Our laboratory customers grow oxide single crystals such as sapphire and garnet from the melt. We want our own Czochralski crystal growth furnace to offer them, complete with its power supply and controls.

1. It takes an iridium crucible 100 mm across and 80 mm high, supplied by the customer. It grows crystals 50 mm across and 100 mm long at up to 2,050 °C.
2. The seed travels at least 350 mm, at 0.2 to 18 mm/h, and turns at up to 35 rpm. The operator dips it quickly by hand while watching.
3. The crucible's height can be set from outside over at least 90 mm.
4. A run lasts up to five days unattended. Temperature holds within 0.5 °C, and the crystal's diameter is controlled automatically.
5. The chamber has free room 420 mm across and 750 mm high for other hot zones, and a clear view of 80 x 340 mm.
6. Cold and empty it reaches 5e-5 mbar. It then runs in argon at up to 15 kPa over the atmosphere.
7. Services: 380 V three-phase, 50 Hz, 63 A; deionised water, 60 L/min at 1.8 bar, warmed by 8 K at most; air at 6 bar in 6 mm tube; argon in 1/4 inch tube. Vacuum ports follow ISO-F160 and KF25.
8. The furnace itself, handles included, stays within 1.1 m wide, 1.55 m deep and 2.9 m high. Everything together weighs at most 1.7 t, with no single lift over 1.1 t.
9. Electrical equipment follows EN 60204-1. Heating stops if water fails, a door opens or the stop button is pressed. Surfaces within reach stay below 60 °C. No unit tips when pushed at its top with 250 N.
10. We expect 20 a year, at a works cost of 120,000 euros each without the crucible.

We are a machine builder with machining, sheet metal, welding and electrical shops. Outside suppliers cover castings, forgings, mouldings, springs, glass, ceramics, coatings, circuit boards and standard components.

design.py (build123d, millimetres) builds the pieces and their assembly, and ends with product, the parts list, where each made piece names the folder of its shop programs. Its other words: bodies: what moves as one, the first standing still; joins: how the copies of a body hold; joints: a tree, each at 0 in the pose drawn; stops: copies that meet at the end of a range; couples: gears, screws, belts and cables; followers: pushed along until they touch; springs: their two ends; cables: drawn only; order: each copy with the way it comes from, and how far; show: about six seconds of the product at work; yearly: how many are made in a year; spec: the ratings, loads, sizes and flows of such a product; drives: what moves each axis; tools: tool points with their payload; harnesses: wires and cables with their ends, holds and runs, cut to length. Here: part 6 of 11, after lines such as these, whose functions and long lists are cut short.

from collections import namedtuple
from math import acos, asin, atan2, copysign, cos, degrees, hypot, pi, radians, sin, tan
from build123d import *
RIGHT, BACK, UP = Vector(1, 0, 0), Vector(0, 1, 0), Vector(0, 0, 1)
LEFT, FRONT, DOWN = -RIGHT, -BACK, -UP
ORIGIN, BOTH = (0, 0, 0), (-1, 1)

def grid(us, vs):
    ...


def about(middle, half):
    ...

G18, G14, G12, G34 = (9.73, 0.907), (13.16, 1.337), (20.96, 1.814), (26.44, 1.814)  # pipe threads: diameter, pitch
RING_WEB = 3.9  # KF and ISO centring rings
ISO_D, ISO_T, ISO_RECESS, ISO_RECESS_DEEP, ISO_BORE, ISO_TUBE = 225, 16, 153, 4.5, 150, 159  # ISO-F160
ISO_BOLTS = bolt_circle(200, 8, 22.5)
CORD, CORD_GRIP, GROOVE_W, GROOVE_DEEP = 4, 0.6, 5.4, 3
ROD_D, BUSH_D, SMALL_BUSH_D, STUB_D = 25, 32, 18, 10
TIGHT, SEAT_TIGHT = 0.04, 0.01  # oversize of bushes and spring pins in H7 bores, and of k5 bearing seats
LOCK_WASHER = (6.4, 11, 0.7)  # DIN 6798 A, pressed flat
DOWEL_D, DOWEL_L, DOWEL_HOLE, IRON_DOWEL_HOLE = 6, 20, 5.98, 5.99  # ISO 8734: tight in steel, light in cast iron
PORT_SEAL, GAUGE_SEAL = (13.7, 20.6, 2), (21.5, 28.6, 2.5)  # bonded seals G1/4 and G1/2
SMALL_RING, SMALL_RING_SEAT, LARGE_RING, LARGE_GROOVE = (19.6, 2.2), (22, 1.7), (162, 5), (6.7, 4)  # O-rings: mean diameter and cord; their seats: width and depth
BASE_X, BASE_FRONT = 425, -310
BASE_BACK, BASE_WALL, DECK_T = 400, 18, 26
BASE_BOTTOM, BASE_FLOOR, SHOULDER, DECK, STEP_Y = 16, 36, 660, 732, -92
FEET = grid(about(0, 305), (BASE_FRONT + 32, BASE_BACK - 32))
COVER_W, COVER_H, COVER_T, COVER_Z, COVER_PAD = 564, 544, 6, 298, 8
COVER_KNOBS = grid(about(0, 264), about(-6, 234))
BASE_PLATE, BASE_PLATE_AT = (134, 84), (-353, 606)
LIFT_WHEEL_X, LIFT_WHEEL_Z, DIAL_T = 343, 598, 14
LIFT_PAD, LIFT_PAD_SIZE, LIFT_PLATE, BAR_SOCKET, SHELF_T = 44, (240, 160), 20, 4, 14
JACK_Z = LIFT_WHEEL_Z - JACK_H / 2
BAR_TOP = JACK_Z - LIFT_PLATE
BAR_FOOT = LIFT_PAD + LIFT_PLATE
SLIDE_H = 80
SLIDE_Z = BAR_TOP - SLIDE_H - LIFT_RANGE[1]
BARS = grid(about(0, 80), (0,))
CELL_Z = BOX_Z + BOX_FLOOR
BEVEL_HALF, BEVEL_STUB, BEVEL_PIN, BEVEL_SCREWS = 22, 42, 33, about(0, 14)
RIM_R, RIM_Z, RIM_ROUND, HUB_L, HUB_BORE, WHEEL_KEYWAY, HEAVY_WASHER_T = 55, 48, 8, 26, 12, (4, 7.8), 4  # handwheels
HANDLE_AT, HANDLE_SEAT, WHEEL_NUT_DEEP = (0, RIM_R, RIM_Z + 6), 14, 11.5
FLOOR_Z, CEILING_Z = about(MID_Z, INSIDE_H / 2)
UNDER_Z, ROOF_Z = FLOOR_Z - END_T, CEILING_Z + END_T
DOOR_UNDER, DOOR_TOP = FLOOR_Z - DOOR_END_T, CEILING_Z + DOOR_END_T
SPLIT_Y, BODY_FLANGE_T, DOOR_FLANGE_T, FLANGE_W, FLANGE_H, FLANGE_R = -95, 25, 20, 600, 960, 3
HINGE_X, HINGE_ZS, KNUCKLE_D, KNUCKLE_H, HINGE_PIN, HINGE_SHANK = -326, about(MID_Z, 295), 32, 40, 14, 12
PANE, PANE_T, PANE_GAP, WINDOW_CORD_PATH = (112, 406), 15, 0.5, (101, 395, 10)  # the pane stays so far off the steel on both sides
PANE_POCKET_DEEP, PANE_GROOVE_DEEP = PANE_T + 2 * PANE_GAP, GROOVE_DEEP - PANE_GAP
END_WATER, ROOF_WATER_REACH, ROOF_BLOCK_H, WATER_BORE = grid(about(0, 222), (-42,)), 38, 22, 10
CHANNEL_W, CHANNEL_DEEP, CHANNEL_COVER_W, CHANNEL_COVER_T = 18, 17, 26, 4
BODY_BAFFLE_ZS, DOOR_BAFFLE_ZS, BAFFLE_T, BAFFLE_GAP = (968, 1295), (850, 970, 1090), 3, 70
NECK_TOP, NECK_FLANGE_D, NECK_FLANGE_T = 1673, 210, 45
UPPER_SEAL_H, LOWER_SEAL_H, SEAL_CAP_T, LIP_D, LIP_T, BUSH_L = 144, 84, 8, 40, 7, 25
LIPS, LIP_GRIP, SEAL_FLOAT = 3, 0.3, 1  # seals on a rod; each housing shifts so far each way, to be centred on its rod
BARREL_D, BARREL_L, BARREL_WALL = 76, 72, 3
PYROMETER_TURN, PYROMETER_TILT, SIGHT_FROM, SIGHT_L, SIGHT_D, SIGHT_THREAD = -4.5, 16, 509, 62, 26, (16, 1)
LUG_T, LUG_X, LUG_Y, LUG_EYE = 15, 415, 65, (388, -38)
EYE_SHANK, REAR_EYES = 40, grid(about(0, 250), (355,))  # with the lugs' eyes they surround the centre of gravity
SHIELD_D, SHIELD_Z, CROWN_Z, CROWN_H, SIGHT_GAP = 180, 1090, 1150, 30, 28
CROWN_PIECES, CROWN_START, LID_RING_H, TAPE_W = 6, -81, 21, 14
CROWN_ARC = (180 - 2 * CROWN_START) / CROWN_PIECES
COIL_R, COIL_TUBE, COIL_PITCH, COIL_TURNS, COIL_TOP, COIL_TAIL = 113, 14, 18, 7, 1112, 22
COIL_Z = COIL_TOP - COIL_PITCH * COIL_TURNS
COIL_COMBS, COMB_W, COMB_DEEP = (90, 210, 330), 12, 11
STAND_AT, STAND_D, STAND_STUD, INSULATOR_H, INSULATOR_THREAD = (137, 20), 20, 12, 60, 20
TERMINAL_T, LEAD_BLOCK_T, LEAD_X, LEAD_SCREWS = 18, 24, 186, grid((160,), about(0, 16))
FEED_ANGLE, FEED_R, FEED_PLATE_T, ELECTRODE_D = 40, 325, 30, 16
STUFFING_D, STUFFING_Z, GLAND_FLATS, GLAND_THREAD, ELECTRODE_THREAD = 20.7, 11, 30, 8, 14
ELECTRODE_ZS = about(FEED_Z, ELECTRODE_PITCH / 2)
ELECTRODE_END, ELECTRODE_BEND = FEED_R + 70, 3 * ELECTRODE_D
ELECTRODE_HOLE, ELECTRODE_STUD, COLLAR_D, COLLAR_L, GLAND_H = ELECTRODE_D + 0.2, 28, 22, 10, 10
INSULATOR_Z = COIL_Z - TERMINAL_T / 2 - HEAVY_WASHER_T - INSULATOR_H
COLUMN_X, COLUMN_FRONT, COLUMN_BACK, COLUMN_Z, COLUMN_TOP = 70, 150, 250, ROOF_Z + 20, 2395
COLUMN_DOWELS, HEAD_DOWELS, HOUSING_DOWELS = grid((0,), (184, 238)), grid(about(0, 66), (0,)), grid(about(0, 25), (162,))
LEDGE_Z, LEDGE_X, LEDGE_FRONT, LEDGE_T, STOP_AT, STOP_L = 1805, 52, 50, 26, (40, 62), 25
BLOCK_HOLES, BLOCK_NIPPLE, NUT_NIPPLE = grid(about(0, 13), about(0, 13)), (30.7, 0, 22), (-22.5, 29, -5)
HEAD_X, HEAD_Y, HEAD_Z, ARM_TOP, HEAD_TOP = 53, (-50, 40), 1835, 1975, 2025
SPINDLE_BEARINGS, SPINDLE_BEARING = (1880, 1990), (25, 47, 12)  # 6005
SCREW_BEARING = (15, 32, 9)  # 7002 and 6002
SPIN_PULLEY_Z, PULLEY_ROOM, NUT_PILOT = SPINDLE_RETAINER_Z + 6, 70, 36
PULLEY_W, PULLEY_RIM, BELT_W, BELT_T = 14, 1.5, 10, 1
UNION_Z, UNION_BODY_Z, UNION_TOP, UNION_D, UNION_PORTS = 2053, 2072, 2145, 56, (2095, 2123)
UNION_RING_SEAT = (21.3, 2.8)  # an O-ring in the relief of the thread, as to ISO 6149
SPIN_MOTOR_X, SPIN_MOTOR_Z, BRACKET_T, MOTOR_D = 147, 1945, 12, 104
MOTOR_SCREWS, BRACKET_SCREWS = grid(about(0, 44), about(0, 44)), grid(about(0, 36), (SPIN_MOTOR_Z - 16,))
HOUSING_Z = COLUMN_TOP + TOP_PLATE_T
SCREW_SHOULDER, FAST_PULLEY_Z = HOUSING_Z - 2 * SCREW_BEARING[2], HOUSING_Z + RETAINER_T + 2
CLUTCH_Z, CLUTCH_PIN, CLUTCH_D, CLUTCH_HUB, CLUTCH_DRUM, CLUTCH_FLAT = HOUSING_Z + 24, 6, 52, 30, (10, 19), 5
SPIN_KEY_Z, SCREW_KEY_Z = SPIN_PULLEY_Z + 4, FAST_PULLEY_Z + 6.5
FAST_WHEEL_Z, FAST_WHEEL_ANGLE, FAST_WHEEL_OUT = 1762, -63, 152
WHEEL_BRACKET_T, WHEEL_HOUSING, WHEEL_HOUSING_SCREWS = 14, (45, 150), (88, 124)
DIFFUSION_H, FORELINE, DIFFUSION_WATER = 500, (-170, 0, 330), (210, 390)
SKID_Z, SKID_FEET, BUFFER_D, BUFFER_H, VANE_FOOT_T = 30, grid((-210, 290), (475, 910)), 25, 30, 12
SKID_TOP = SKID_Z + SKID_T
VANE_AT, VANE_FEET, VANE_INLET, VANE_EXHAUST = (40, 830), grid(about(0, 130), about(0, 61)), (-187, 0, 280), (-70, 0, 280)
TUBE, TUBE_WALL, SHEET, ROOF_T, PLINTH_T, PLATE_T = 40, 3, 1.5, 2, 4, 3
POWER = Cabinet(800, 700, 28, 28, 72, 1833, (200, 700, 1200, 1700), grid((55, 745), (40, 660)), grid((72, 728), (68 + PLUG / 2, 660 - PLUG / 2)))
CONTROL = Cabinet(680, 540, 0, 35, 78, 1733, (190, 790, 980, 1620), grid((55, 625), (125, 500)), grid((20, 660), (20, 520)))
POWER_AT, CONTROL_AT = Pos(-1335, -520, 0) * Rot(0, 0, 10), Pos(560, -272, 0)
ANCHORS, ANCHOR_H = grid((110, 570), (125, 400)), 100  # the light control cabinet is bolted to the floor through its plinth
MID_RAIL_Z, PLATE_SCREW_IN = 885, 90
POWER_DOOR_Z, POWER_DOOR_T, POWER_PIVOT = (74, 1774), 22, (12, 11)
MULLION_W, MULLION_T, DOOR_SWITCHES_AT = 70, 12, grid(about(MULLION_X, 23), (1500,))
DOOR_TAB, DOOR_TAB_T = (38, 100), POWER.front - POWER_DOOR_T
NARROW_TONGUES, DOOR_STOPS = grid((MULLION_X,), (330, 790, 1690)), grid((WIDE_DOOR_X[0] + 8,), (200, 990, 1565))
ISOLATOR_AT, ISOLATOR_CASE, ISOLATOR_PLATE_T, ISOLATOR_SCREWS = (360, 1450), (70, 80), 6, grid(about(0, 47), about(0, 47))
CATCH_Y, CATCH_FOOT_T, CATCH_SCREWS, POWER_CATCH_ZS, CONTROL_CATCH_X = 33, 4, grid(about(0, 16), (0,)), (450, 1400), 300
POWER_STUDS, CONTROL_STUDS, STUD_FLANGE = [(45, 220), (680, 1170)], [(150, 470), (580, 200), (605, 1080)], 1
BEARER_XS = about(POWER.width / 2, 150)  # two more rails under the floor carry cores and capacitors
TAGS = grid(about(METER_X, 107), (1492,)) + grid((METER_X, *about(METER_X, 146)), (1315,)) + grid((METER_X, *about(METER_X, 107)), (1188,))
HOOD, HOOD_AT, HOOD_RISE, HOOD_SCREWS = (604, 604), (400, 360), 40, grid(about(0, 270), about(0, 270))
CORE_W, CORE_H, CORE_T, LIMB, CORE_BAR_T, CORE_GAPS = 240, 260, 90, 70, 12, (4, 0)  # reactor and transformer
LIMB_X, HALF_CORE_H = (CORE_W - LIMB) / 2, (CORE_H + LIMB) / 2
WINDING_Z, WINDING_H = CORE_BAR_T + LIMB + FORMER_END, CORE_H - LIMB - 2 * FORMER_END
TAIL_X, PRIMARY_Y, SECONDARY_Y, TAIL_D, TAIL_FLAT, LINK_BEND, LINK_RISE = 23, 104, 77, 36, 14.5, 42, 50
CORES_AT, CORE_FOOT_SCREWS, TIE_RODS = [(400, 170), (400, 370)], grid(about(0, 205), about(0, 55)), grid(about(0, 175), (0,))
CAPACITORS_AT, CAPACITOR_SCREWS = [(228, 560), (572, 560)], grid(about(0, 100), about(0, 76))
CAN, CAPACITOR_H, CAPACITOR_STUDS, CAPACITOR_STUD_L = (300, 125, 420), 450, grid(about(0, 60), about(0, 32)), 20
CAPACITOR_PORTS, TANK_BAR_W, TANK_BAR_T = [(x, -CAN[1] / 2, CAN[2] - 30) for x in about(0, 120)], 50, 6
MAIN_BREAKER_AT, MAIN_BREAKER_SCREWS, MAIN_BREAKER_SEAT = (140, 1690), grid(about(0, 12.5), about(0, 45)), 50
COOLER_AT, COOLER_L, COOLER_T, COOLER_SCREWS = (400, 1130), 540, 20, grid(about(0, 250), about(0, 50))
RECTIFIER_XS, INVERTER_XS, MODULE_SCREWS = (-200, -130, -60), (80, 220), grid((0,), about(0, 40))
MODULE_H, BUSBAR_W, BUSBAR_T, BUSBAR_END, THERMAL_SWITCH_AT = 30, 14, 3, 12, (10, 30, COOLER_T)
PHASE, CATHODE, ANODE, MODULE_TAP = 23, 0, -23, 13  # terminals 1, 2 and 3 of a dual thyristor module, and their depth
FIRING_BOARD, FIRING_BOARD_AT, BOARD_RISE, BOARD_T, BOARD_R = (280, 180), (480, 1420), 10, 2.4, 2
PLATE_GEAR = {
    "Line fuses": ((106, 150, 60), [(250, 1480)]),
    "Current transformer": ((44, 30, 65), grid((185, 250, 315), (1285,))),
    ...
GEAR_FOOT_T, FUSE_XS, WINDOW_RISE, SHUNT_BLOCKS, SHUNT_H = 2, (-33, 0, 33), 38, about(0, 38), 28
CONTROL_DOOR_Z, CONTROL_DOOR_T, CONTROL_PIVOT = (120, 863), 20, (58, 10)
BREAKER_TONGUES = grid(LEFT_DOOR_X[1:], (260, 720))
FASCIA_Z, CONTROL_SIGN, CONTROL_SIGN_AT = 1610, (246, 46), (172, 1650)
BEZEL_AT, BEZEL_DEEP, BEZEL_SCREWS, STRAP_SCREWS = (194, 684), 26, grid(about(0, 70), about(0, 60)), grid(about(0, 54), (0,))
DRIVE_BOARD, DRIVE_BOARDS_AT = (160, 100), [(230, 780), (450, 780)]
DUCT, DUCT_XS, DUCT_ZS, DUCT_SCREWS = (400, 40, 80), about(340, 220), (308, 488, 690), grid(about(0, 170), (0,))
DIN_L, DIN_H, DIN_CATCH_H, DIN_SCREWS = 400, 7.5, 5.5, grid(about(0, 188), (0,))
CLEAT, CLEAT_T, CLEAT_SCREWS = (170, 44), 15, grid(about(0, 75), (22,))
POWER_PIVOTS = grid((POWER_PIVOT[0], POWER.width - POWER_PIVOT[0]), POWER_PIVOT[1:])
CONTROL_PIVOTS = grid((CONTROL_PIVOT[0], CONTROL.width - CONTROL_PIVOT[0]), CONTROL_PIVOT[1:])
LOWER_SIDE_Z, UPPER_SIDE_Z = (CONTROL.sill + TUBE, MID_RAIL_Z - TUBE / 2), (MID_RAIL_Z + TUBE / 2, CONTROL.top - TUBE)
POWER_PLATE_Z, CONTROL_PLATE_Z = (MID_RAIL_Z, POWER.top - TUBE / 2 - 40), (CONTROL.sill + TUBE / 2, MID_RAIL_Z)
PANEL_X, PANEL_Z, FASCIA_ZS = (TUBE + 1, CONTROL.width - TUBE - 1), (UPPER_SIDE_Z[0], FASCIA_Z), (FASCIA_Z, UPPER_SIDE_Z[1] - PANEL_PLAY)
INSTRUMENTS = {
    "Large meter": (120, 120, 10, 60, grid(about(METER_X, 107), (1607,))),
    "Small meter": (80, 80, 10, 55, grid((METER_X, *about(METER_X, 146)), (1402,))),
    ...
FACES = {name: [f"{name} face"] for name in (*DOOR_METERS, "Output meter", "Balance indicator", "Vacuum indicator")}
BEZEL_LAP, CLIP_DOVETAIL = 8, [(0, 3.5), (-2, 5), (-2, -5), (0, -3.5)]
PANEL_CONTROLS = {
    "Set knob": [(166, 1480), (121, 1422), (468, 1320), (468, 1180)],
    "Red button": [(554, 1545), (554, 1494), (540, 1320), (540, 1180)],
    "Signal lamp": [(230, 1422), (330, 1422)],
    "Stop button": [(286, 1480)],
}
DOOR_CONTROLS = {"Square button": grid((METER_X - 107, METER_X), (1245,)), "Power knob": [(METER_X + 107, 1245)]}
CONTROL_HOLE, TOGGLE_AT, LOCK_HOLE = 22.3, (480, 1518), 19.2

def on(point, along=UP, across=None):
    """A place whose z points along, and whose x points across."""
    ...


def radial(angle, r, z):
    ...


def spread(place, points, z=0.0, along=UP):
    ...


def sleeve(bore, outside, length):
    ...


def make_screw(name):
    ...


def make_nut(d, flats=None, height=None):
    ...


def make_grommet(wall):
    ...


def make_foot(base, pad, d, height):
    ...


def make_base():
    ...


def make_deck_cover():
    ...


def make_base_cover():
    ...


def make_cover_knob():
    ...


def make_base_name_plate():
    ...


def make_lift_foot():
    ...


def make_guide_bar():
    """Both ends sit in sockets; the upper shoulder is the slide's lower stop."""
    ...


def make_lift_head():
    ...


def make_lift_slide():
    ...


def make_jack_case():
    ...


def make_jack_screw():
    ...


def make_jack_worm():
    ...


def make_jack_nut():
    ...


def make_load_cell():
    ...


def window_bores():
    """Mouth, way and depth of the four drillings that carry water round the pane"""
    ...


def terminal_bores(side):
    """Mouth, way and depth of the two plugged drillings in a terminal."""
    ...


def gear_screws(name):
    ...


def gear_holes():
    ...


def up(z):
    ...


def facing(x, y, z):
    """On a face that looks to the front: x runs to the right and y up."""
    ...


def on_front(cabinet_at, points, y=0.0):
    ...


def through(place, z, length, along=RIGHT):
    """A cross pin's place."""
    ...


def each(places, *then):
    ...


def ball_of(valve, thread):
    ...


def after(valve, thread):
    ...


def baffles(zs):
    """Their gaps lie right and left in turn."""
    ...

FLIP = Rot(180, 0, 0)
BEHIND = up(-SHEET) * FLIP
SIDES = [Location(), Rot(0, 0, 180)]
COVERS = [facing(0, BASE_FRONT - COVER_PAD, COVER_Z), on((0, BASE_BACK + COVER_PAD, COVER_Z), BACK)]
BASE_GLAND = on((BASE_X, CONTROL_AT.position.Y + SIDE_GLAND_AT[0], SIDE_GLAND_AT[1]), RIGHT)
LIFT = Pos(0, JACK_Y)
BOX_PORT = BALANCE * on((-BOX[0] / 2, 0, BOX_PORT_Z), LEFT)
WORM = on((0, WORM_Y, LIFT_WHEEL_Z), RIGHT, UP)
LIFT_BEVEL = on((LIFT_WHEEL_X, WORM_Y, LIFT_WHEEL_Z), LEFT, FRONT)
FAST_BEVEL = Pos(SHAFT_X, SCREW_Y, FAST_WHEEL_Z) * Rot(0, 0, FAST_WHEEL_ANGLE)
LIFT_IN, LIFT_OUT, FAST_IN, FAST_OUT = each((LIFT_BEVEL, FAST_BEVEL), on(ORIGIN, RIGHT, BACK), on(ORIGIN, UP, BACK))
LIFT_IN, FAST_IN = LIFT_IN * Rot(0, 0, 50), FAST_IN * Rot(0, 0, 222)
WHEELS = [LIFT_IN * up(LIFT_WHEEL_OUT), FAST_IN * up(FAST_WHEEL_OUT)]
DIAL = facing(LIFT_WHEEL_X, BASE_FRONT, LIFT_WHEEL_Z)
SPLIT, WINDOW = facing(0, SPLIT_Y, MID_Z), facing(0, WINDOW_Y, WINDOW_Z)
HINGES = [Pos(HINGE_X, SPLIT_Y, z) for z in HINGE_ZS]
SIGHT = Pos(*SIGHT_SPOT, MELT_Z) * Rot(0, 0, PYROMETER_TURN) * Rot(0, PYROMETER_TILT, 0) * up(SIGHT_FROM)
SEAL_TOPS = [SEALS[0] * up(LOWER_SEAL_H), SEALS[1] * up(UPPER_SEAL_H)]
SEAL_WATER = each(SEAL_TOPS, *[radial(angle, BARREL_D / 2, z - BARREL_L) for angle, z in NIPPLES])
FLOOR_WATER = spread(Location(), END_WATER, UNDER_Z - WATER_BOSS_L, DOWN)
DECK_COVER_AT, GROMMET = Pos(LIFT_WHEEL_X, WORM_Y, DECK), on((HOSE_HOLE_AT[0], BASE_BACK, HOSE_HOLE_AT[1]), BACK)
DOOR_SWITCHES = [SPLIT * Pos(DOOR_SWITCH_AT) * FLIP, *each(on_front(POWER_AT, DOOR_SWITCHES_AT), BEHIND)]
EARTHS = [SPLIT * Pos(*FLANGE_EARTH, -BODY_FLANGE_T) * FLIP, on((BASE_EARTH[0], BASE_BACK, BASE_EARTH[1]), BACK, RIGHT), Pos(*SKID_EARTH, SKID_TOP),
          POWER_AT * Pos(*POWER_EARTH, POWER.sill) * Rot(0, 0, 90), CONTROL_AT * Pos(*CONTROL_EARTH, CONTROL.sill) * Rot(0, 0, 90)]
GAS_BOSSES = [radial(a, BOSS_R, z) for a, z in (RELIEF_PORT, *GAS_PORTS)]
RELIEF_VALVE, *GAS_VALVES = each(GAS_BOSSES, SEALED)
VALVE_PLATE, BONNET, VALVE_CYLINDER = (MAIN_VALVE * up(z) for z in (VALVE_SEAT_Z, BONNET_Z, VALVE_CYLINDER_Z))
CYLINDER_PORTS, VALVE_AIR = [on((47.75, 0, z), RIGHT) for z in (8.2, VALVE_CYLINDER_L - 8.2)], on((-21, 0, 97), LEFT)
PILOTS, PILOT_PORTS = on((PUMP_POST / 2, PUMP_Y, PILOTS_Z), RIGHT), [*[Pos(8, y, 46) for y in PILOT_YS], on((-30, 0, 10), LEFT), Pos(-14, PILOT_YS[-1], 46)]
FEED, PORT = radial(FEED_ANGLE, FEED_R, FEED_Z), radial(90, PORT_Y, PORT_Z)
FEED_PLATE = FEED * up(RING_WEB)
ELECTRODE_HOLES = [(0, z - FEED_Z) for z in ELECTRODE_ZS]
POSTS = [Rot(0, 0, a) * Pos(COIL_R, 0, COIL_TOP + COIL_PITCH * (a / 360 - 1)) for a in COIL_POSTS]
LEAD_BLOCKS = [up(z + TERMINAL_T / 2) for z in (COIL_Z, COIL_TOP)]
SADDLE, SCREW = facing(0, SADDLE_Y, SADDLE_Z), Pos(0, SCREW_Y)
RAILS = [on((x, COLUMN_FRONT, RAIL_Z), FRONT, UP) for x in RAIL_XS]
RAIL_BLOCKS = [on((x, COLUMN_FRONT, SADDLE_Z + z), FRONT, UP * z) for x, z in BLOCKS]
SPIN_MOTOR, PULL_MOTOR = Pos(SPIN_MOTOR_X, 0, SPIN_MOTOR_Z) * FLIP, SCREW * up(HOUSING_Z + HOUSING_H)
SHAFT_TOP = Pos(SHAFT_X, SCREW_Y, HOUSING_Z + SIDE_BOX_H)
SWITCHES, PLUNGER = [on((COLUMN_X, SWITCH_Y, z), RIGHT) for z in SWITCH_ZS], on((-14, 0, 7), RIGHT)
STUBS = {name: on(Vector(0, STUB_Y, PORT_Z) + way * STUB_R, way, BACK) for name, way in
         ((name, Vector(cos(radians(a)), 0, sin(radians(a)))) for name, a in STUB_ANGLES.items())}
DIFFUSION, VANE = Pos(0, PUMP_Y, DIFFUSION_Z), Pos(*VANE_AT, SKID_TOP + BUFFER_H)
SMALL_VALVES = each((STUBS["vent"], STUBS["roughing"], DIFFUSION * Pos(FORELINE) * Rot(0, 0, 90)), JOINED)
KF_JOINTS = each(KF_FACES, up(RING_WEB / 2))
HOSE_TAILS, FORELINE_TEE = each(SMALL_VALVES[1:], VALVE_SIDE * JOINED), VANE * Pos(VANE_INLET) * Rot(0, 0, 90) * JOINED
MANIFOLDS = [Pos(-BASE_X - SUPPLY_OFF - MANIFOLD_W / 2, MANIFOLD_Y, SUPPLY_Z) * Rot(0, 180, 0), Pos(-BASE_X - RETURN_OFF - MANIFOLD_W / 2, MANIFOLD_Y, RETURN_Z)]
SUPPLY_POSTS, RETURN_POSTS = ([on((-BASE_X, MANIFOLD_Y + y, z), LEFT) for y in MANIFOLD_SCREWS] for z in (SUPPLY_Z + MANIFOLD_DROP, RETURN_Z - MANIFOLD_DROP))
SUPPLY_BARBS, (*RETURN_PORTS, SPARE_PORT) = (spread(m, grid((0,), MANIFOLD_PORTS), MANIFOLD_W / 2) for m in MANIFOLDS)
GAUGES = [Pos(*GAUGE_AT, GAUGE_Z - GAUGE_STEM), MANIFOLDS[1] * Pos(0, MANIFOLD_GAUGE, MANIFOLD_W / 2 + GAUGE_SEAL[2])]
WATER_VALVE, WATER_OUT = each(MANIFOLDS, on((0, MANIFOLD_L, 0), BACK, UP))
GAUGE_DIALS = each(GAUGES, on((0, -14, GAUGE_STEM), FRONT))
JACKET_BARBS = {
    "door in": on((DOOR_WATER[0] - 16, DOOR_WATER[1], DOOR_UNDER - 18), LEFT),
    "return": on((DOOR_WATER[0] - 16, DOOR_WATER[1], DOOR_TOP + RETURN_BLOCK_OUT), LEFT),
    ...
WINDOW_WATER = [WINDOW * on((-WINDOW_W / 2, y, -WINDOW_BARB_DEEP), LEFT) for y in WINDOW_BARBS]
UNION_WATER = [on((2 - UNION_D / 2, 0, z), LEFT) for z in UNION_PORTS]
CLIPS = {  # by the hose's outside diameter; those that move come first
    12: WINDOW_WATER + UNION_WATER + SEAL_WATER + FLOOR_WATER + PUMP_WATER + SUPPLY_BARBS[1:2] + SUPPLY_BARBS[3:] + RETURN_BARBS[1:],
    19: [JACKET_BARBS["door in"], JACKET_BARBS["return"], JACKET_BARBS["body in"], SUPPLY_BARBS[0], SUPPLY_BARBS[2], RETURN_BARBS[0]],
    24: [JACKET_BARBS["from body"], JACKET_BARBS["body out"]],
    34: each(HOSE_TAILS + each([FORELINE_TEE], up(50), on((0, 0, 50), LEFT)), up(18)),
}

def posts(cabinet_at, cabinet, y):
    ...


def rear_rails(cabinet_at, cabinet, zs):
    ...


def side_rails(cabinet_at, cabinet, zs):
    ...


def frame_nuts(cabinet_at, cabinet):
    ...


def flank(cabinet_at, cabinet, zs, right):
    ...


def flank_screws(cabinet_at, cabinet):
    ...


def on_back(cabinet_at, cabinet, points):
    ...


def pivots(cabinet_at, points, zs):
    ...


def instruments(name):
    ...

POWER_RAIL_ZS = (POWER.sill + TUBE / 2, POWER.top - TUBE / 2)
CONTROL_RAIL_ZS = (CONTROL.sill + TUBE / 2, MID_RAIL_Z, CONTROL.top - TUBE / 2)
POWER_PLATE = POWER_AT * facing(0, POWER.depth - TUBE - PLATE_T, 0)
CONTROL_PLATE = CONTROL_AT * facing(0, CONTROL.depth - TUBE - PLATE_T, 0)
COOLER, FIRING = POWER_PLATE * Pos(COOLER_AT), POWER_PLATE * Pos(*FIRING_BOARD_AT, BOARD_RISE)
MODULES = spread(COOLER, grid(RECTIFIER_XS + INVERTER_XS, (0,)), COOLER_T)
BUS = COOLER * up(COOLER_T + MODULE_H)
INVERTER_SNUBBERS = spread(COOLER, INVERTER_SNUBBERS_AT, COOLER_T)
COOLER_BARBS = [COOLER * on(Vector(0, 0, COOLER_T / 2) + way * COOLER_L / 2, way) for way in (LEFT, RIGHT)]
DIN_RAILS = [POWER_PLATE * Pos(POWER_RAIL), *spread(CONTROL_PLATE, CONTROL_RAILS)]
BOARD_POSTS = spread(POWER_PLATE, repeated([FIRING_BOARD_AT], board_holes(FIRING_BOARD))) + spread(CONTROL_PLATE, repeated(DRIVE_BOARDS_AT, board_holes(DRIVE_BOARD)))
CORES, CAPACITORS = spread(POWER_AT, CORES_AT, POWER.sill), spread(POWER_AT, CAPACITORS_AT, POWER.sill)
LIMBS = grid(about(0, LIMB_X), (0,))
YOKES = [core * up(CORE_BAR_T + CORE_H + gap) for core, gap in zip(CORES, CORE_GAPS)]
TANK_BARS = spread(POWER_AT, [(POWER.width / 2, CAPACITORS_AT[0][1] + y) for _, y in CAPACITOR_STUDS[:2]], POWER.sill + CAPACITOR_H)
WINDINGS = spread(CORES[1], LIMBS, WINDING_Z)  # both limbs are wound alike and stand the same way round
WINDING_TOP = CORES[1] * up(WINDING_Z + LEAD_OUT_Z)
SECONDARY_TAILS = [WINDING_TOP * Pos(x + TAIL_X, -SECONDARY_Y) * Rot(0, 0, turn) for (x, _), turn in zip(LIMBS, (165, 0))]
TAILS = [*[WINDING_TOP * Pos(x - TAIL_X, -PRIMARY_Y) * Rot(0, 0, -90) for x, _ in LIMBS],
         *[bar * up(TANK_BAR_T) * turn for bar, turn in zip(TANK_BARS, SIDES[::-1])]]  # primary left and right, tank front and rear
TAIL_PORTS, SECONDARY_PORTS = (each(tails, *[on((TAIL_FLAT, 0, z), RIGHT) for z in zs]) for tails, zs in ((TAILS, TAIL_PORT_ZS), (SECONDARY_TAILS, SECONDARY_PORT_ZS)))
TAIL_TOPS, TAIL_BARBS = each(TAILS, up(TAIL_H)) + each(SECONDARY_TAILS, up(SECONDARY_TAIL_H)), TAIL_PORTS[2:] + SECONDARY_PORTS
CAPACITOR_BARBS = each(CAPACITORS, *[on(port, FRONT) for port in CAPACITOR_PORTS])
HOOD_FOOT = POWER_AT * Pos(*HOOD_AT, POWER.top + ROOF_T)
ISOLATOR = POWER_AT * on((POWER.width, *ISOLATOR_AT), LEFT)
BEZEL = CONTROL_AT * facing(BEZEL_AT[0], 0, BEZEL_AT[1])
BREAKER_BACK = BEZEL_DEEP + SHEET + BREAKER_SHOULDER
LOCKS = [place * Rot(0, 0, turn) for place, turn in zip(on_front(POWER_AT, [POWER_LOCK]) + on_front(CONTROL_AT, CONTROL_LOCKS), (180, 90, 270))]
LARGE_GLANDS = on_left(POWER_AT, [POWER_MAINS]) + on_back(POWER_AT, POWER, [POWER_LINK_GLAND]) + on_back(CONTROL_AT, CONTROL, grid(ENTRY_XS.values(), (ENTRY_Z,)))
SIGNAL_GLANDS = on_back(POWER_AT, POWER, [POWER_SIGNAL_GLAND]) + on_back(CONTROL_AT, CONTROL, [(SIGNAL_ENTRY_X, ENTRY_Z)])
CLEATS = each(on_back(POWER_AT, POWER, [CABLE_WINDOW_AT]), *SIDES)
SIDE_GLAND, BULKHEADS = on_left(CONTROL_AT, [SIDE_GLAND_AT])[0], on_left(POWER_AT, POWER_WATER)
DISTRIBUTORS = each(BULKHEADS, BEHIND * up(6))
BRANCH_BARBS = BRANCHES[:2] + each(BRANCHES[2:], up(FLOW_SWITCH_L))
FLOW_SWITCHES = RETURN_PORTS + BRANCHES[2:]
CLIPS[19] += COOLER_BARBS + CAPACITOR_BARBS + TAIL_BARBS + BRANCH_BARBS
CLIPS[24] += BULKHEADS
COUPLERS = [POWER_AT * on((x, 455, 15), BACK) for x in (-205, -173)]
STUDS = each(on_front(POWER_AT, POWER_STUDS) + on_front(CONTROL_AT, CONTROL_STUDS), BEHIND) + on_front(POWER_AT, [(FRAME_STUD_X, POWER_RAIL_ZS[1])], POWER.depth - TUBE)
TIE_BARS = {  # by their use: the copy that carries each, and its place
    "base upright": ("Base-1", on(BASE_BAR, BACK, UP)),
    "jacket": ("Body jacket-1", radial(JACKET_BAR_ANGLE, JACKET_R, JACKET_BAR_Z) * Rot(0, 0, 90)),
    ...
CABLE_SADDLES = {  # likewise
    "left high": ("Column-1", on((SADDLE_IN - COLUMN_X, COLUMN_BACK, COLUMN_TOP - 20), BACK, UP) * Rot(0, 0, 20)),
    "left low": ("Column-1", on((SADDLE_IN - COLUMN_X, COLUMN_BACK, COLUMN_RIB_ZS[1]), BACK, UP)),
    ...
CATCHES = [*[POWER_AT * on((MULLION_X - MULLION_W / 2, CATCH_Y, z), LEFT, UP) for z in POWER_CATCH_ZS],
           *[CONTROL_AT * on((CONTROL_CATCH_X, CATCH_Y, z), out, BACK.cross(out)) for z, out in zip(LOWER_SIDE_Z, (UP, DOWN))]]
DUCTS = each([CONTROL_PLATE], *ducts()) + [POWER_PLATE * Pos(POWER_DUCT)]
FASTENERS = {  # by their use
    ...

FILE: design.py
    "Cleat screw": ("ISO4762 M6x25", [p for cleat in CLEATS for p in spread(cleat, CLEAT_SCREWS, CLEAT_T)]),
    "Cleat nut": ("ISO4032 M6", [p for cleat in CLEATS for p in spread(cleat, CLEAT_SCREWS, -ROOF_T, DOWN)]),
    "Isolator screw": ("ISO7380 M6x16", spread(ISOLATOR, ISOLATOR_SCREWS, -ISOLATOR_PLATE_T, DOWN)),
    "Isolator nut": ("ISO4032 M6", spread(ISOLATOR, ISOLATOR_SCREWS, SHEET)),
    "Hood screw": ("ISO7380 M6x12", spread(HOOD_FOOT, HOOD_SCREWS, HOOD_RISE)),
    "Hood spacer screw": ("ISO7380 M6x12", spread(HOOD_FOOT, HOOD_SCREWS, -ROOF_T, DOWN)),
    "Power plate screw": ("ISO7380 M6x12", spread(POWER_PLATE, grid((PLATE_SCREW_IN, POWER.width - PLATE_SCREW_IN), POWER_PLATE_Z))),
    "Main breaker screw": ("ISO4762 M4x55", spread(POWER_PLATE * Pos(MAIN_BREAKER_AT), MAIN_BREAKER_SCREWS, MAIN_BREAKER_SEAT)),
    "DIN rail screw": ("ISO7380 M5x10", [p for rail in DIN_RAILS for p in spread(rail, DIN_SCREWS, 1)]),
    "Cooler screw": ("ISO4762 M6x25", spread(COOLER, COOLER_SCREWS, COOLER_T)),
    "Module screw": ("ISO7380 M6x16", [p for module in MODULES for p in spread(module, MODULE_SCREWS, 6)]),
    "Busbar screw": ("ISO7380 M6x12", spread(BUS, grid(RECTIFIER_XS + INVERTER_XS, (ANODE, CATHODE)), BUSBAR_T) + each(MODULES, Pos(0, PHASE, MODULE_H))),
    "Gear screw": ("ISO7380 M4x6", spread(POWER_PLATE, gear_holes(), GEAR_FOOT_T)),
    "Catch screw": ("ISO7380 M4x12", [p for catch in CATCHES for p in spread(catch, CATCH_SCREWS, CATCH_FOOT_T)]),
    "Snubber screw": ("ISO7380 M4x12", [p for snubber in INVERTER_SNUBBERS for p in spread(snubber, gear_screws("Snubber"), GEAR_FOOT_T)]),
    "Duct screw": ("ISO7380 M5x10", [p for duct in DUCTS for p in spread(duct, DUCT_SCREWS, SHEET)]),
    "Board screw": ("ISO4762 M4x16", each(BOARD_POSTS, up(BOARD_RISE + BOARD_T))),
    "Capacitor bolt": ("ISO4762 M8x20", [p for can in CAPACITORS for p in spread(can, CAPACITOR_SCREWS, 4)]),
    "Core bolt": ("ISO4762 M8x20", [p for core in CORES for p in spread(core, CORE_FOOT_SCREWS, CORE_BAR_T)]),
    "Control side screw": ("ISO7380 M5x10", flank_screws(CONTROL_AT, CONTROL)),
    "Control back screw": ("ISO7380 M5x10", on_back(CONTROL_AT, CONTROL, grid((TUBE / 2, CONTROL.width - TUBE / 2), CONTROL.screws))),
    "Control plate screw": ("ISO7380 M6x12", spread(CONTROL_PLATE, grid((PLATE_SCREW_IN, CONTROL.width - PLATE_SCREW_IN), CONTROL_PLATE_Z))),
    "Panel screw": ("ISO7380 M6x12", spread(CONTROL_AT, CONTROL_PIVOTS, PANEL_Z[0] + SHEET) + [p for z in FASCIA_ZS for p in spread(CONTROL_AT, CONTROL_PIVOTS, z - SHEET, DOWN)]),
    "Cam screw": ("ISO7380 M5x10", each(LOCKS, up(-TUBE - 3) * FLIP)),
    "Bezel screw": ("ISO7380 M4x6", spread(BEZEL, BEZEL_SCREWS, -SHEET, DOWN)),
    "Strap screw": ("ISO4762 M4x55", spread(BEZEL, STRAP_SCREWS, -BREAKER_BACK - PLATE_T, DOWN)),
    "Foot nut": ("ISO4032 M10", each(frame_nuts(POWER_AT, POWER)[:4] + frame_nuts(CONTROL_AT, CONTROL)[:4], FLIP) + spread(Location(), SKID_FEET, SKID_TOP)),
    "Anchor nut": ("ISO4032 M10", spread(CONTROL_AT, ANCHORS, CONTROL.sill - PLINTH_T, DOWN) + spread(CONTROL_AT, ANCHORS, CONTROL.sill)),
    "Tie nut": ("ISO4032 M10", [p for yoke in YOKES for p in spread(yoke, TIE_RODS, LIMB + CORE_BAR_T)]),
    "Tank nut": ("ISO4032 M10", [p for can in CAPACITORS for p in spread(can, CAPACITOR_STUDS, CAPACITOR_H + TANK_BAR_T)]),
    "Stud nut": ("ISO4032 M6", each(STUDS, up(STUD_FLANGE + LOCK_WASHER[2]))),
    "Panel nut": ("ISO4032 M6", spread(CONTROL_AT, CONTROL_PIVOTS, FASCIA_Z + SHEET)),
    "Feed nut": ("ISO4032 M10", spread(FEED, ISO_BOLTS, -ISO_T, DOWN)),
    "Spin motor nut": ("ISO4032 M6", spread(SPIN_MOTOR * FLIP, MOTOR_SCREWS, BRACKET_T)),
}
PLACES = {
    "Base foot": spread(Location(), FEET),
    "Base cover": COVERS,
    "Cover knob": [p for cover in COVERS for p in spread(cover, COVER_KNOBS, COVER_T)],
    "Guide bar": spread(LIFT, BARS, BAR_FOOT),
    "Slide bush": spread(LIFT, BARS, SLIDE_Z) + spread(LIFT, BARS, SLIDE_Z + SLIDE_H - BUSH_L),
    "Stem bush": [BONNET],
    "Bevel case": [LIFT_BEVEL, FAST_BEVEL],
    "Bevel shaft": [LIFT_IN, LIFT_OUT, FAST_IN, FAST_OUT],
    "Wheel bush": [DIAL, FAST_IN * up(WHEEL_HOUSING[0]), FAST_IN * up(WHEEL_HOUSING[1] - DIAL_T)],
    "Handwheel": WHEELS,
    "Wheel key": WHEELS,
    "Wheel washer": each(WHEELS, up(HUB_L)),
    "Wheel nut": each(WHEELS, up(HUB_L + HEAVY_WASHER_T)),
    "Wheel handle": each(WHEELS, Pos(HANDLE_AT)),
    "Shaft pin": [through(LIFT_IN, BEVEL_PIN, 20), through(LIFT_OUT, BEVEL_PIN, 20), through(WORM, 51, 20), through(FAST_IN, BEVEL_PIN, 20), through(FAST_OUT, BEVEL_PIN, 20),
                  through(SPIN_MOTOR, SPIN_MOTOR_Z - SPIN_PULLEY_Z + 5, 20)],

    "Lug": each(SIDES, up(DECK)),
    "Gusset": each(SIDES, facing(0, 0, DECK + LUG_T)),
    "Furnace eye": [Pos(*LUG_EYE, DECK + LUG_T), Pos(-LUG_EYE[0], LUG_EYE[1], DECK + LUG_T) * Rot(0, 0, 75), *spread(Location(), REAR_EYES, DECK)],
    "Port flange": [PORT, FEED],
    "Port stub": list(STUBS.values()),
    "Gas boss": GAS_BOSSES,
    "Port seal": [*GAS_BOSSES, BOX_PORT],
    "Gauge seal": each(GAUGES, up(-GAUGE_SEAL[2])),
    "Gas valve": GAS_VALVES,
    "Gas valve ball": [ball_of(valve, G14) for valve in GAS_VALVES],
    "Gas fitting": [after(valve, G14) for valve in GAS_VALVES],
    "Water boss": [JACKET_BARBS["body in"], *FLOOR_WATER],
    "Roof block": [Pos(*at, ROOF_Z) * turn for at, turn in zip(END_WATER, SIDES)],
    "Channel cover": [up(UNDER_Z), up(ROOF_Z - CHANNEL_COVER_T)],
    "Body baffle": baffles(BODY_BAFFLE_ZS),
    "Door baffle": baffles(DOOR_BAFFLE_ZS),
    "Bore plug": [WINDOW * on(mouth, along) for mouth, along, _ in window_bores()],
    "Terminal plug": [up(z) * on(mouth, along) for z, side in zip((COIL_Z, COIL_TOP), BOTH) for mouth, along, _ in terminal_bores(side)] + TANK_BARS,
    "Seal jacket": each(SEAL_TOPS, up(-BARREL_L)),
    "Hose nipple": SEAL_WATER,
    "Hinge bush": each(HINGES, up(1 + DIAL_T) * FLIP, up(1 + KNUCKLE_H - DIAL_T)),
    "Earth washer": EARTHS,
    "Cable end": [radial(FEED_ANGLE, ELECTRODE_END, z) for z in ELECTRODE_ZS] + TAIL_TOPS,
    "Door switch": DOOR_SWITCHES,
    "Door switch nut": each(DOOR_SWITCHES[:1], up(BODY_FLANGE_T)) + each(DOOR_SWITCHES[1:], up(POWER.front + MULLION_T - SHEET)),
    "Dial gauge": GAUGES,
    "Gauge dial": GAUGE_DIALS,
    "Body knuckle": each(HINGES, up(-KNUCKLE_H - 1)),
    "Hinge washer": each(HINGES, up(-1)),
    "Hinge pin": HINGES,
    "Door end": [up(DOOR_UNDER), up(CEILING_Z)],
    "Door knuckle": each(HINGES, up(1)),
    "Jacket barb": list(JACKET_BARBS.values()),
    "Window barb": WINDOW_WATER,
    "Window cord": [WINDOW * up(z) for z in about(-PANE_POCKET_DEEP / 2, (PANE_T + GROOVE_DEEP) / 2)],
    "Lip seal": each(SEAL_TOPS, up(-LIPS * LIP_T), up(-LIP_T) * FLIP, FLIP),
    "Seal cap": SEAL_TOPS,
    "Shield tape": [up(CROWN_Z - k * TAPE_W) for k in (1, 2)],
    "Crown brick": [up(CROWN_Z) * Rot(0, 0, CROWN_START + 0.3 + k * CROWN_ARC) for k in range(CROWN_PIECES)],
    "Coil post": POSTS,
    "Post tie": each(POSTS, Rot(45, 0, 0)),
    "Lead ring": each(LEAD_BLOCKS, Pos(LEAD_X, 0, SMALL_RING_SEAT[1] / 2)),
    "Sight ring": [SIGHT * up(SIGHT_L - SMALL_RING_SEAT[1] / 2)],
    "Union ring": [up(UNION_Z + UNION_RING_SEAT[1] / 2)],
    "Neck ring": [up(NECK_TOP - LARGE_GROOVE[1] / 2)],
    "Plate ring": [VALVE_PLATE * up(LARGE_GROOVE[1] / 2)],
    "Lead block": LEAD_BLOCKS,
    "Feed washer": spread(FEED_PLATE, ISO_BOLTS, FEED_PLATE_T),
    "Electrode ring": spread(FEED_PLATE, ELECTRODE_HOLES, STUFFING_Z + 1.5),
    "Electrode gland": spread(FEED_PLATE, ELECTRODE_HOLES, FEED_PLATE_T),
    "Electrode collar": spread(FEED_PLATE, ELECTRODE_HOLES, ISO_RECESS_DEEP - COLLAR_L),
    "Electrode nut": spread(FEED_PLATE, ELECTRODE_HOLES, FEED_PLATE_T + GLAND_H),
    "Electrode guard": spread(FEED_PLATE, ELECTRODE_HOLES, FEED_PLATE_T),
    "Coil comb": [Rot(0, 0, a) * Pos(COIL_R, 0, COIL_Z + COIL_PITCH * a / 360) for a in COIL_COMBS],
    "Stand washer": [Pos(*STAND_AT, INSULATOR_Z + INSULATOR_H)],
    "Stop post": [Pos(*STOP_AT, LEDGE_Z), Pos(*STOP_AT, COLUMN_TOP) * FLIP],
    "Rail": RAILS,
    "Rail block": RAIL_BLOCKS,
    "Grease nipple": [*each(RAIL_BLOCKS, on(BLOCK_NIPPLE, RIGHT)), SCREW * up(HEAD_Z) * radial(*NUT_NIPPLE)],
    "Spindle bearing inner": [up(z) for z in SPINDLE_BEARINGS],
    "Spindle bearing outer": [up(z) for z in SPINDLE_BEARINGS],
    "Union barb": UNION_WATER,
    "Thrust bearing inner": [SCREW * up(SCREW_SHOULDER + k * SCREW_BEARING[2]) for k in (0, 1)],
    "Thrust bearing outer": [SCREW * up(SCREW_SHOULDER + k * SCREW_BEARING[2]) for k in (0, 1)],
    "Dowel": each(spread(SADDLE, HEAD_DOWELS) + spread(up(COLUMN_TOP), COLUMN_DOWELS) + spread(up(HOUSING_Z), HOUSING_DOWELS) + spread(up(COLUMN_Z), COLUMN_DOWELS), up(-DOWEL_L / 2)),
    "Pulley key": [Pos(ROD_D / 2, 0, SPIN_KEY_Z), SCREW * Pos(SCREW_BEARING[0] / 2, 0, SCREW_KEY_Z)],
    "Hub pin": [through(SCREW, CLUTCH_Z + CLUTCH_PIN, 30, BACK), through(FAST_OUT, FAST_PULLEY_Z + PULLEY_W + 5 - FAST_WHEEL_Z, 30)],
    "Shaft bush": [SHAFT_TOP * up(-DIAL_T)],
    "Limit switch": SWITCHES,
    "Switch plunger": each(SWITCHES, PLUNGER),
    "Large centring ring": each((PORT, FEED, DIFFUSION * up(DIFFUSION_H)), up(RING_WEB / 2)),
    "Small centring ring": KF_JOINTS,
    "KF clamp": KF_JOINTS,
    "KF clamp jaw": each(KF_JOINTS, FLIP),
    "Small valve": SMALL_VALVES,
    "Valve poppet": SMALL_VALVES,
    "Air fitting": [VALVE_CYLINDER * CYLINDER_PORTS[0], *each(SMALL_VALVES, VALVE_AIR), *each([PILOTS], *PILOT_PORTS), VALVE_CYLINDER * CYLINDER_PORTS[1]],
    "Hose tail": HOSE_TAILS,
    "Manifold": MANIFOLDS,
    "Supply post": SUPPLY_POSTS,
    "Return post": RETURN_POSTS,
    "Manifold barb": CLIPS[19][3:6],
    "Small barb": FLOOR_WATER + CLIPS[12][-8:],
    "Port plug": [SPARE_PORT, Pos(*END_WATER[1], ROOF_Z + ROOF_BLOCK_H), *TAIL_PORTS[:2]],
    "Main barb": [after(WATER_VALVE, G34), WATER_OUT],
    "Power front post": posts(POWER_AT, POWER, POWER.front + TUBE / 2),
    "Power rear post": posts(POWER_AT, POWER, POWER.depth - TUBE / 2),
    "Power cross rail": [POWER_AT * on((POWER.width - TUBE, POWER.front + TUBE / 2, z), LEFT) for z in POWER_RAIL_ZS] + rear_rails(POWER_AT, POWER, POWER_RAIL_ZS + POWER_PLATE_Z),
    "Power side rail": side_rails(POWER_AT, POWER, POWER_RAIL_ZS) + [POWER_AT * on((x, POWER.front + TUBE, POWER.sill - PLINTH_T - TUBE / 2), BACK) for x in BEARER_XS],
    "Frame nut": frame_nuts(POWER_AT, POWER) + frame_nuts(CONTROL_AT, CONTROL),
    "Cabinet foot": spread(POWER_AT, POWER.feet) + spread(CONTROL_AT, CONTROL.feet) + spread(Location(), SKID_FEET),
    "Floor anchor": spread(CONTROL_AT, ANCHORS),
    "Pump buffer": spread(VANE, VANE_FEET, -BUFFER_H),
    "Cabinet eye": spread(POWER_AT, POWER.eyes, POWER.top + ROOF_T) + [p * Rot(0, 0, a) for p, a in zip(spread(CONTROL_AT, CONTROL.eyes, CONTROL.top + ROOF_T), (50, 50, 0, 0))],
    "Hood spacer": spread(HOOD_FOOT, HOOD_SCREWS),
    "Door pivot": pivots(POWER_AT, POWER_PIVOTS, POWER_DOOR_Z) + pivots(CONTROL_AT, CONTROL_PIVOTS, CONTROL_DOOR_Z),
    "Pivot washer": spread(POWER_AT, POWER_PIVOTS, POWER.sill) + spread(CONTROL_AT, CONTROL_PIVOTS, LOWER_SIDE_Z[0]),
    "Lock barrel": LOCKS,
    "Lock plug": LOCKS,
    "Lock cam": LOCKS,
    "Lock nut": each(LOCKS, BEHIND),
    "Tag": on_front(POWER_AT, TAGS),
    "Square button": on_front(POWER_AT, DOOR_CONTROLS["Square button"]),
    "Power knob": on_front(POWER_AT, DOOR_CONTROLS["Power knob"]),
    "Main breaker": [POWER_PLATE * Pos(MAIN_BREAKER_AT)],
    "Mains isolator": [ISOLATOR],
    "DIN rail": DIN_RAILS,
    "Main contactor": [DIN_RAILS[0] * Pos(-172, 0)],
    "Branch breaker": [DIN_RAILS[0] * Pos(-25.5, 0), DIN_RAILS[1] * Pos(-150, 0), DIN_RAILS[1] * Pos(-110, 0)],
    "Rail supply": [DIN_RAILS[0] * Pos(14, 0), DIN_RAILS[1] * Pos(-40, 0), DIN_RAILS[1] * Pos(20, 0)],
    "Feeder breaker": [DIN_RAILS[0] * Pos(-116.5, 0, DIN_H)],
    "Pump contactor": spread(DIN_RAILS[2], grid((-140, -85), (0,))),
    "Safety relay": [DIN_RAILS[2]],
    "Motor breaker": [DIN_RAILS[2] * Pos(60, 0), DIN_RAILS[0] * Pos(-66.5, 0)],
    "Terminal row": [DIN_RAILS[0] * Pos(97, 0), *spread(DIN_RAILS[3], grid((-94, 32), (0,))), DIN_RAILS[1] * Pos(120, 0)],
    "Earth block": [DIN_RAILS[0] * Pos(179.5, 0), *spread(DIN_RAILS[3], grid((-178, 120), (0,)))],
    "Cooler barb": COOLER_BARBS,
    "Capacitor barb": CAPACITOR_BARBS,
    "Tail barb": TAIL_BARBS,
    "Earth stud": STUDS,
    "Stud washer": each(STUDS, up(STUD_FLANGE)),
    "Cable saddle": [place for _, place in CABLE_SADDLES.values()],
    "Tie bar": [place for _, place in TIE_BARS.values()],
    "Door catch": CATCHES,
    "Narrow door tongue": on_front(POWER_AT, NARROW_TONGUES, POWER.front),
    "Meter door stop": on_front(POWER_AT, DOOR_STOPS, POWER.front),
    "Wiring duct": DUCTS,
    "Duct cover": DUCTS,
    "Rectifier module": MODULES[:len(RECTIFIER_XS)],
    "Inverter module": MODULES[len(RECTIFIER_XS):],
    "Inverter snubber": INVERTER_SNUBBERS,
    "Plus bar": spread(BUS, [(0, CATHODE), (INVERTER_XS[0] - RECTIFIER_XS[0], ANODE)]),
    "Board spacer": BOARD_POSTS,
    "Tank capacitor": CAPACITORS,
    "Core foot": CORES,
    "Core": [CORES[0] * facing(0, 0, CORE_BAR_T), YOKES[0] * facing(0, 0, LIMB) * SIDES[1]],
    "Transformer core": each([CORES[1] * facing(0, 0, CORE_BAR_T + HALF_CORE_H)], *SIDES),
    "Coil former": [p for core in CORES for p in spread(core, LIMBS, CORE_BAR_T + LIMB)],
    "Reactor winding": spread(CORES[0], LIMBS, WINDING_Z),
    "Primary winding": WINDINGS,
    "Winding barrier": WINDINGS,
    "Secondary winding": WINDINGS,
    "Winding link": spread(WINDING_TOP, [(-TAIL_X, PRIMARY_Y), (TAIL_X, SECONDARY_Y)]),
    "Secondary tail": SECONDARY_TAILS,
    "Winding tail": TAILS,
    "Tank bar": TANK_BARS,
    "Gap shim": spread(CORES[0], LIMBS, CORE_BAR_T + HALF_CORE_H),
    "Core bar": each(YOKES, up(LIMB)),
    "Tie rod": [p for core in CORES for p in spread(core, TIE_RODS, 371)],

    "Large gland": LARGE_GLANDS,
    "Large gland nut": each(LARGE_GLANDS[:1], BEHIND) + each(LARGE_GLANDS[1:], up(-ROOF_T) * FLIP),
    "Small gland": [BASE_GLAND, SIDE_GLAND, *SIGNAL_GLANDS],
    "Bulkhead barb": BULKHEADS,
    "Bulkhead nut": each([*BULKHEADS, SIDE_GLAND], BEHIND) + each(SIGNAL_GLANDS, up(-ROOF_T) * FLIP),
    "Distributor": DISTRIBUTORS,
    "Branch barb": BRANCH_BARBS,
    "Flow switch": FLOW_SWITCHES,
    "Cable cleat": CLEATS,
    "Breaker door tongue": on_front(CONTROL_AT, BREAKER_TONGUES, CONTROL_DOOR_T + DOOR_TAB_T),
    "Water coupler": COUPLERS,
    "Control front post": posts(CONTROL_AT, CONTROL, TUBE / 2),
    "Control rear post": posts(CONTROL_AT, CONTROL, CONTROL.depth - TUBE / 2),
    "Control front rail": [CONTROL_AT * on((TUBE, TUBE / 2, z), RIGHT) for z in CONTROL_RAIL_ZS],
    "Control rear rail": [CONTROL_AT * on((CONTROL.width - TUBE, CONTROL.depth - TUBE / 2, z), LEFT) for z in CONTROL_RAIL_ZS],
    "Control side rail": side_rails(CONTROL_AT, CONTROL, CONTROL_RAIL_ZS),
    "Louvred side": [flank(CONTROL_AT, CONTROL, UPPER_SIDE_Z, right) for right in (False, True)],
    "Door breaker": [BEZEL * up(-BREAKER_BACK)],
    "Set knob": on_front(CONTROL_AT, PANEL_CONTROLS["Set knob"]),
    "Red button": on_front(CONTROL_AT, PANEL_CONTROLS["Red button"]),
    "Signal lamp": on_front(CONTROL_AT, PANEL_CONTROLS["Signal lamp"]),
    "Stop button": on_front(CONTROL_AT, PANEL_CONTROLS["Stop button"]),
    "Device nut": each(on_front(POWER_AT, sum(DOOR_CONTROLS.values(), [])) + on_front(CONTROL_AT, sum(PANEL_CONTROLS.values(), [])), BEHIND),
    "Toggle": on_front(CONTROL_AT, [TOGGLE_AT]),
    "Toggle nut": each(on_front(CONTROL_AT, [TOGGLE_AT]), BEHIND),
    "Vacuum rocker": spread(instruments("Vacuum indicator")[0], [(-180, 20), (176, -18)], INSTRUMENTS["Vacuum indicator"][2]),
    "Drive board": spread(CONTROL_PLATE, DRIVE_BOARDS_AT, BOARD_RISE),
}
PLACES |= {use: places for use, (_, places) in FASTENERS.items()}
PLACES |= {f"Hose clip {d}": each(places, up(8)) for d, places in CLIPS.items()}
PLACES |= {name: spread(POWER_PLATE, places) for name, (_, places) in PLATE_GEAR.items()}
PLACES |= {part: instruments(name) for name in INSTRUMENTS for part in (name, *FACES.get(name, ()))}
PLACES |= {f"{name} clip": each(each(instruments(name), *SIDES), Pos((size[0] - BEZEL_LAP) / 2, 0)) for name, size in INSTRUMENTS.items()}

# Like parts are one piece, whatever their use.
FORMS = {"ISO4762": "Cap screw", "ISO4017": "Hexagon screw", "ISO7380": "Button screw", "ISO4032": "Nut"}
SERVED_BY = {use: "{} {}".format(FORMS[size.split()[0]], size.split()[1]) for use, (size, _) in FASTENERS.items()}
STANDARDS = {SERVED_BY[use]: size for use, (size, _) in FASTENERS.items()}
SERVED_BY |= {f"{use} bush": "Large bush" for use in ("Slide", "Stem")} | {f"{use} bush": "Small bush" for use in ("Wheel", "Hinge", "Shaft")}
SERVED_BY |= {f"{use} ring": "Large ring" for use in ("Neck", "Plate")} | {f"{use} ring": "Small ring" for use in ("Lead", "Sight", "Union")}
SERVED_BY |= {f"{use} washer": "Heavy washer" for use in ("Wheel", "Stand")} | {f"{use} washer": "Lock washer" for use in ("Stud", "Earth")}
SERVED_BY |= {f"{use} nut": "Thin nut" for use in ("Door switch", "Toggle")}
SERVED_BY |= {f"Power {use} post": "Power post" for use in ("front", "rear")} | {f"Control {use} rail": "Control cross rail" for use in ("front", "rear")}
SERVED_BY |= {f"{use} barb": "Large barb" for use in ("Jacket", "Manifold", "Cooler", "Capacitor", "Tail", "Branch")} | {f"{use} barb": "Fine barb" for use in ("Window", "Union")}
SERVED_BY |= {f"{name} clip": "Panel clip" for name in INSTRUMENTS} | dict.fromkeys(("Narrow door tongue", "Meter door stop", "Breaker door tongue"), "Door tab")
SERVED_BY |= {"Inverter snubber": "Snubber", "Feeder breaker": "Door breaker"}
COPIES_FOR = {}
for use, name in SERVED_BY.items():
    taken = PLACES.setdefault(name, [])
    COPIES_FOR[use] = [f"{name}-{len(taken) + k + 1}" for k in range(len(PLACES[use]))]
    taken += PLACES[use]


def placed(name, piece):
    return [place * piece for place in PLACES[name]]


def fasteners(name):
    size = STANDARDS[name]
    return placed(name, make_screw(size) if "x" in size else make_nut(int(size.partition("M")[2])))


if __name__ == "__main__":
    assembly = Compound(children=[
        Location() * make_base(),  # Base-1
        *placed("Base foot", make_foot(52, 12, 20, 52)),  # Base foot
        *placed("Base cover", make_base_cover()),  # Base cover
        *placed("Cover knob", make_cover_knob()),  # Cover knob
        DECK_COVER_AT * make_deck_cover(),  # Deck cover-1
        GROMMET * make_grommet(BASE_WALL),  # Hose grommet-1
        facing(BASE_PLATE_AT[0], BASE_FRONT, BASE_PLATE_AT[1]) * make_base_name_plate(),  # Base name plate-1
        LIFT * up(LIFT_PAD) * make_lift_foot(),  # Lift foot-1
        *placed("Guide bar", make_guide_bar()),  # Guide bar
        LIFT * up(BAR_TOP) * make_lift_head(),  # Lift head-1
        LIFT * up(SLIDE_Z) * make_lift_slide(),  # Lift slide-1
        *placed("Large bush", sleeve(ROD_D, BUSH_D + TIGHT, BUSH_L)),  # Large bush
        LIFT * up(JACK_Z) * make_jack_case(),  # Jack case-1
        LIFT * up(JACK_Z) * make_jack_screw(),  # Jack screw-1
        WORM * make_jack_worm(),  # Jack worm-1
        LIFT * up(SLIDE_Z) * make_jack_nut(),  # Jack nut-1
        up(CELL_Z) * make_load_cell(),  # Load cell-1
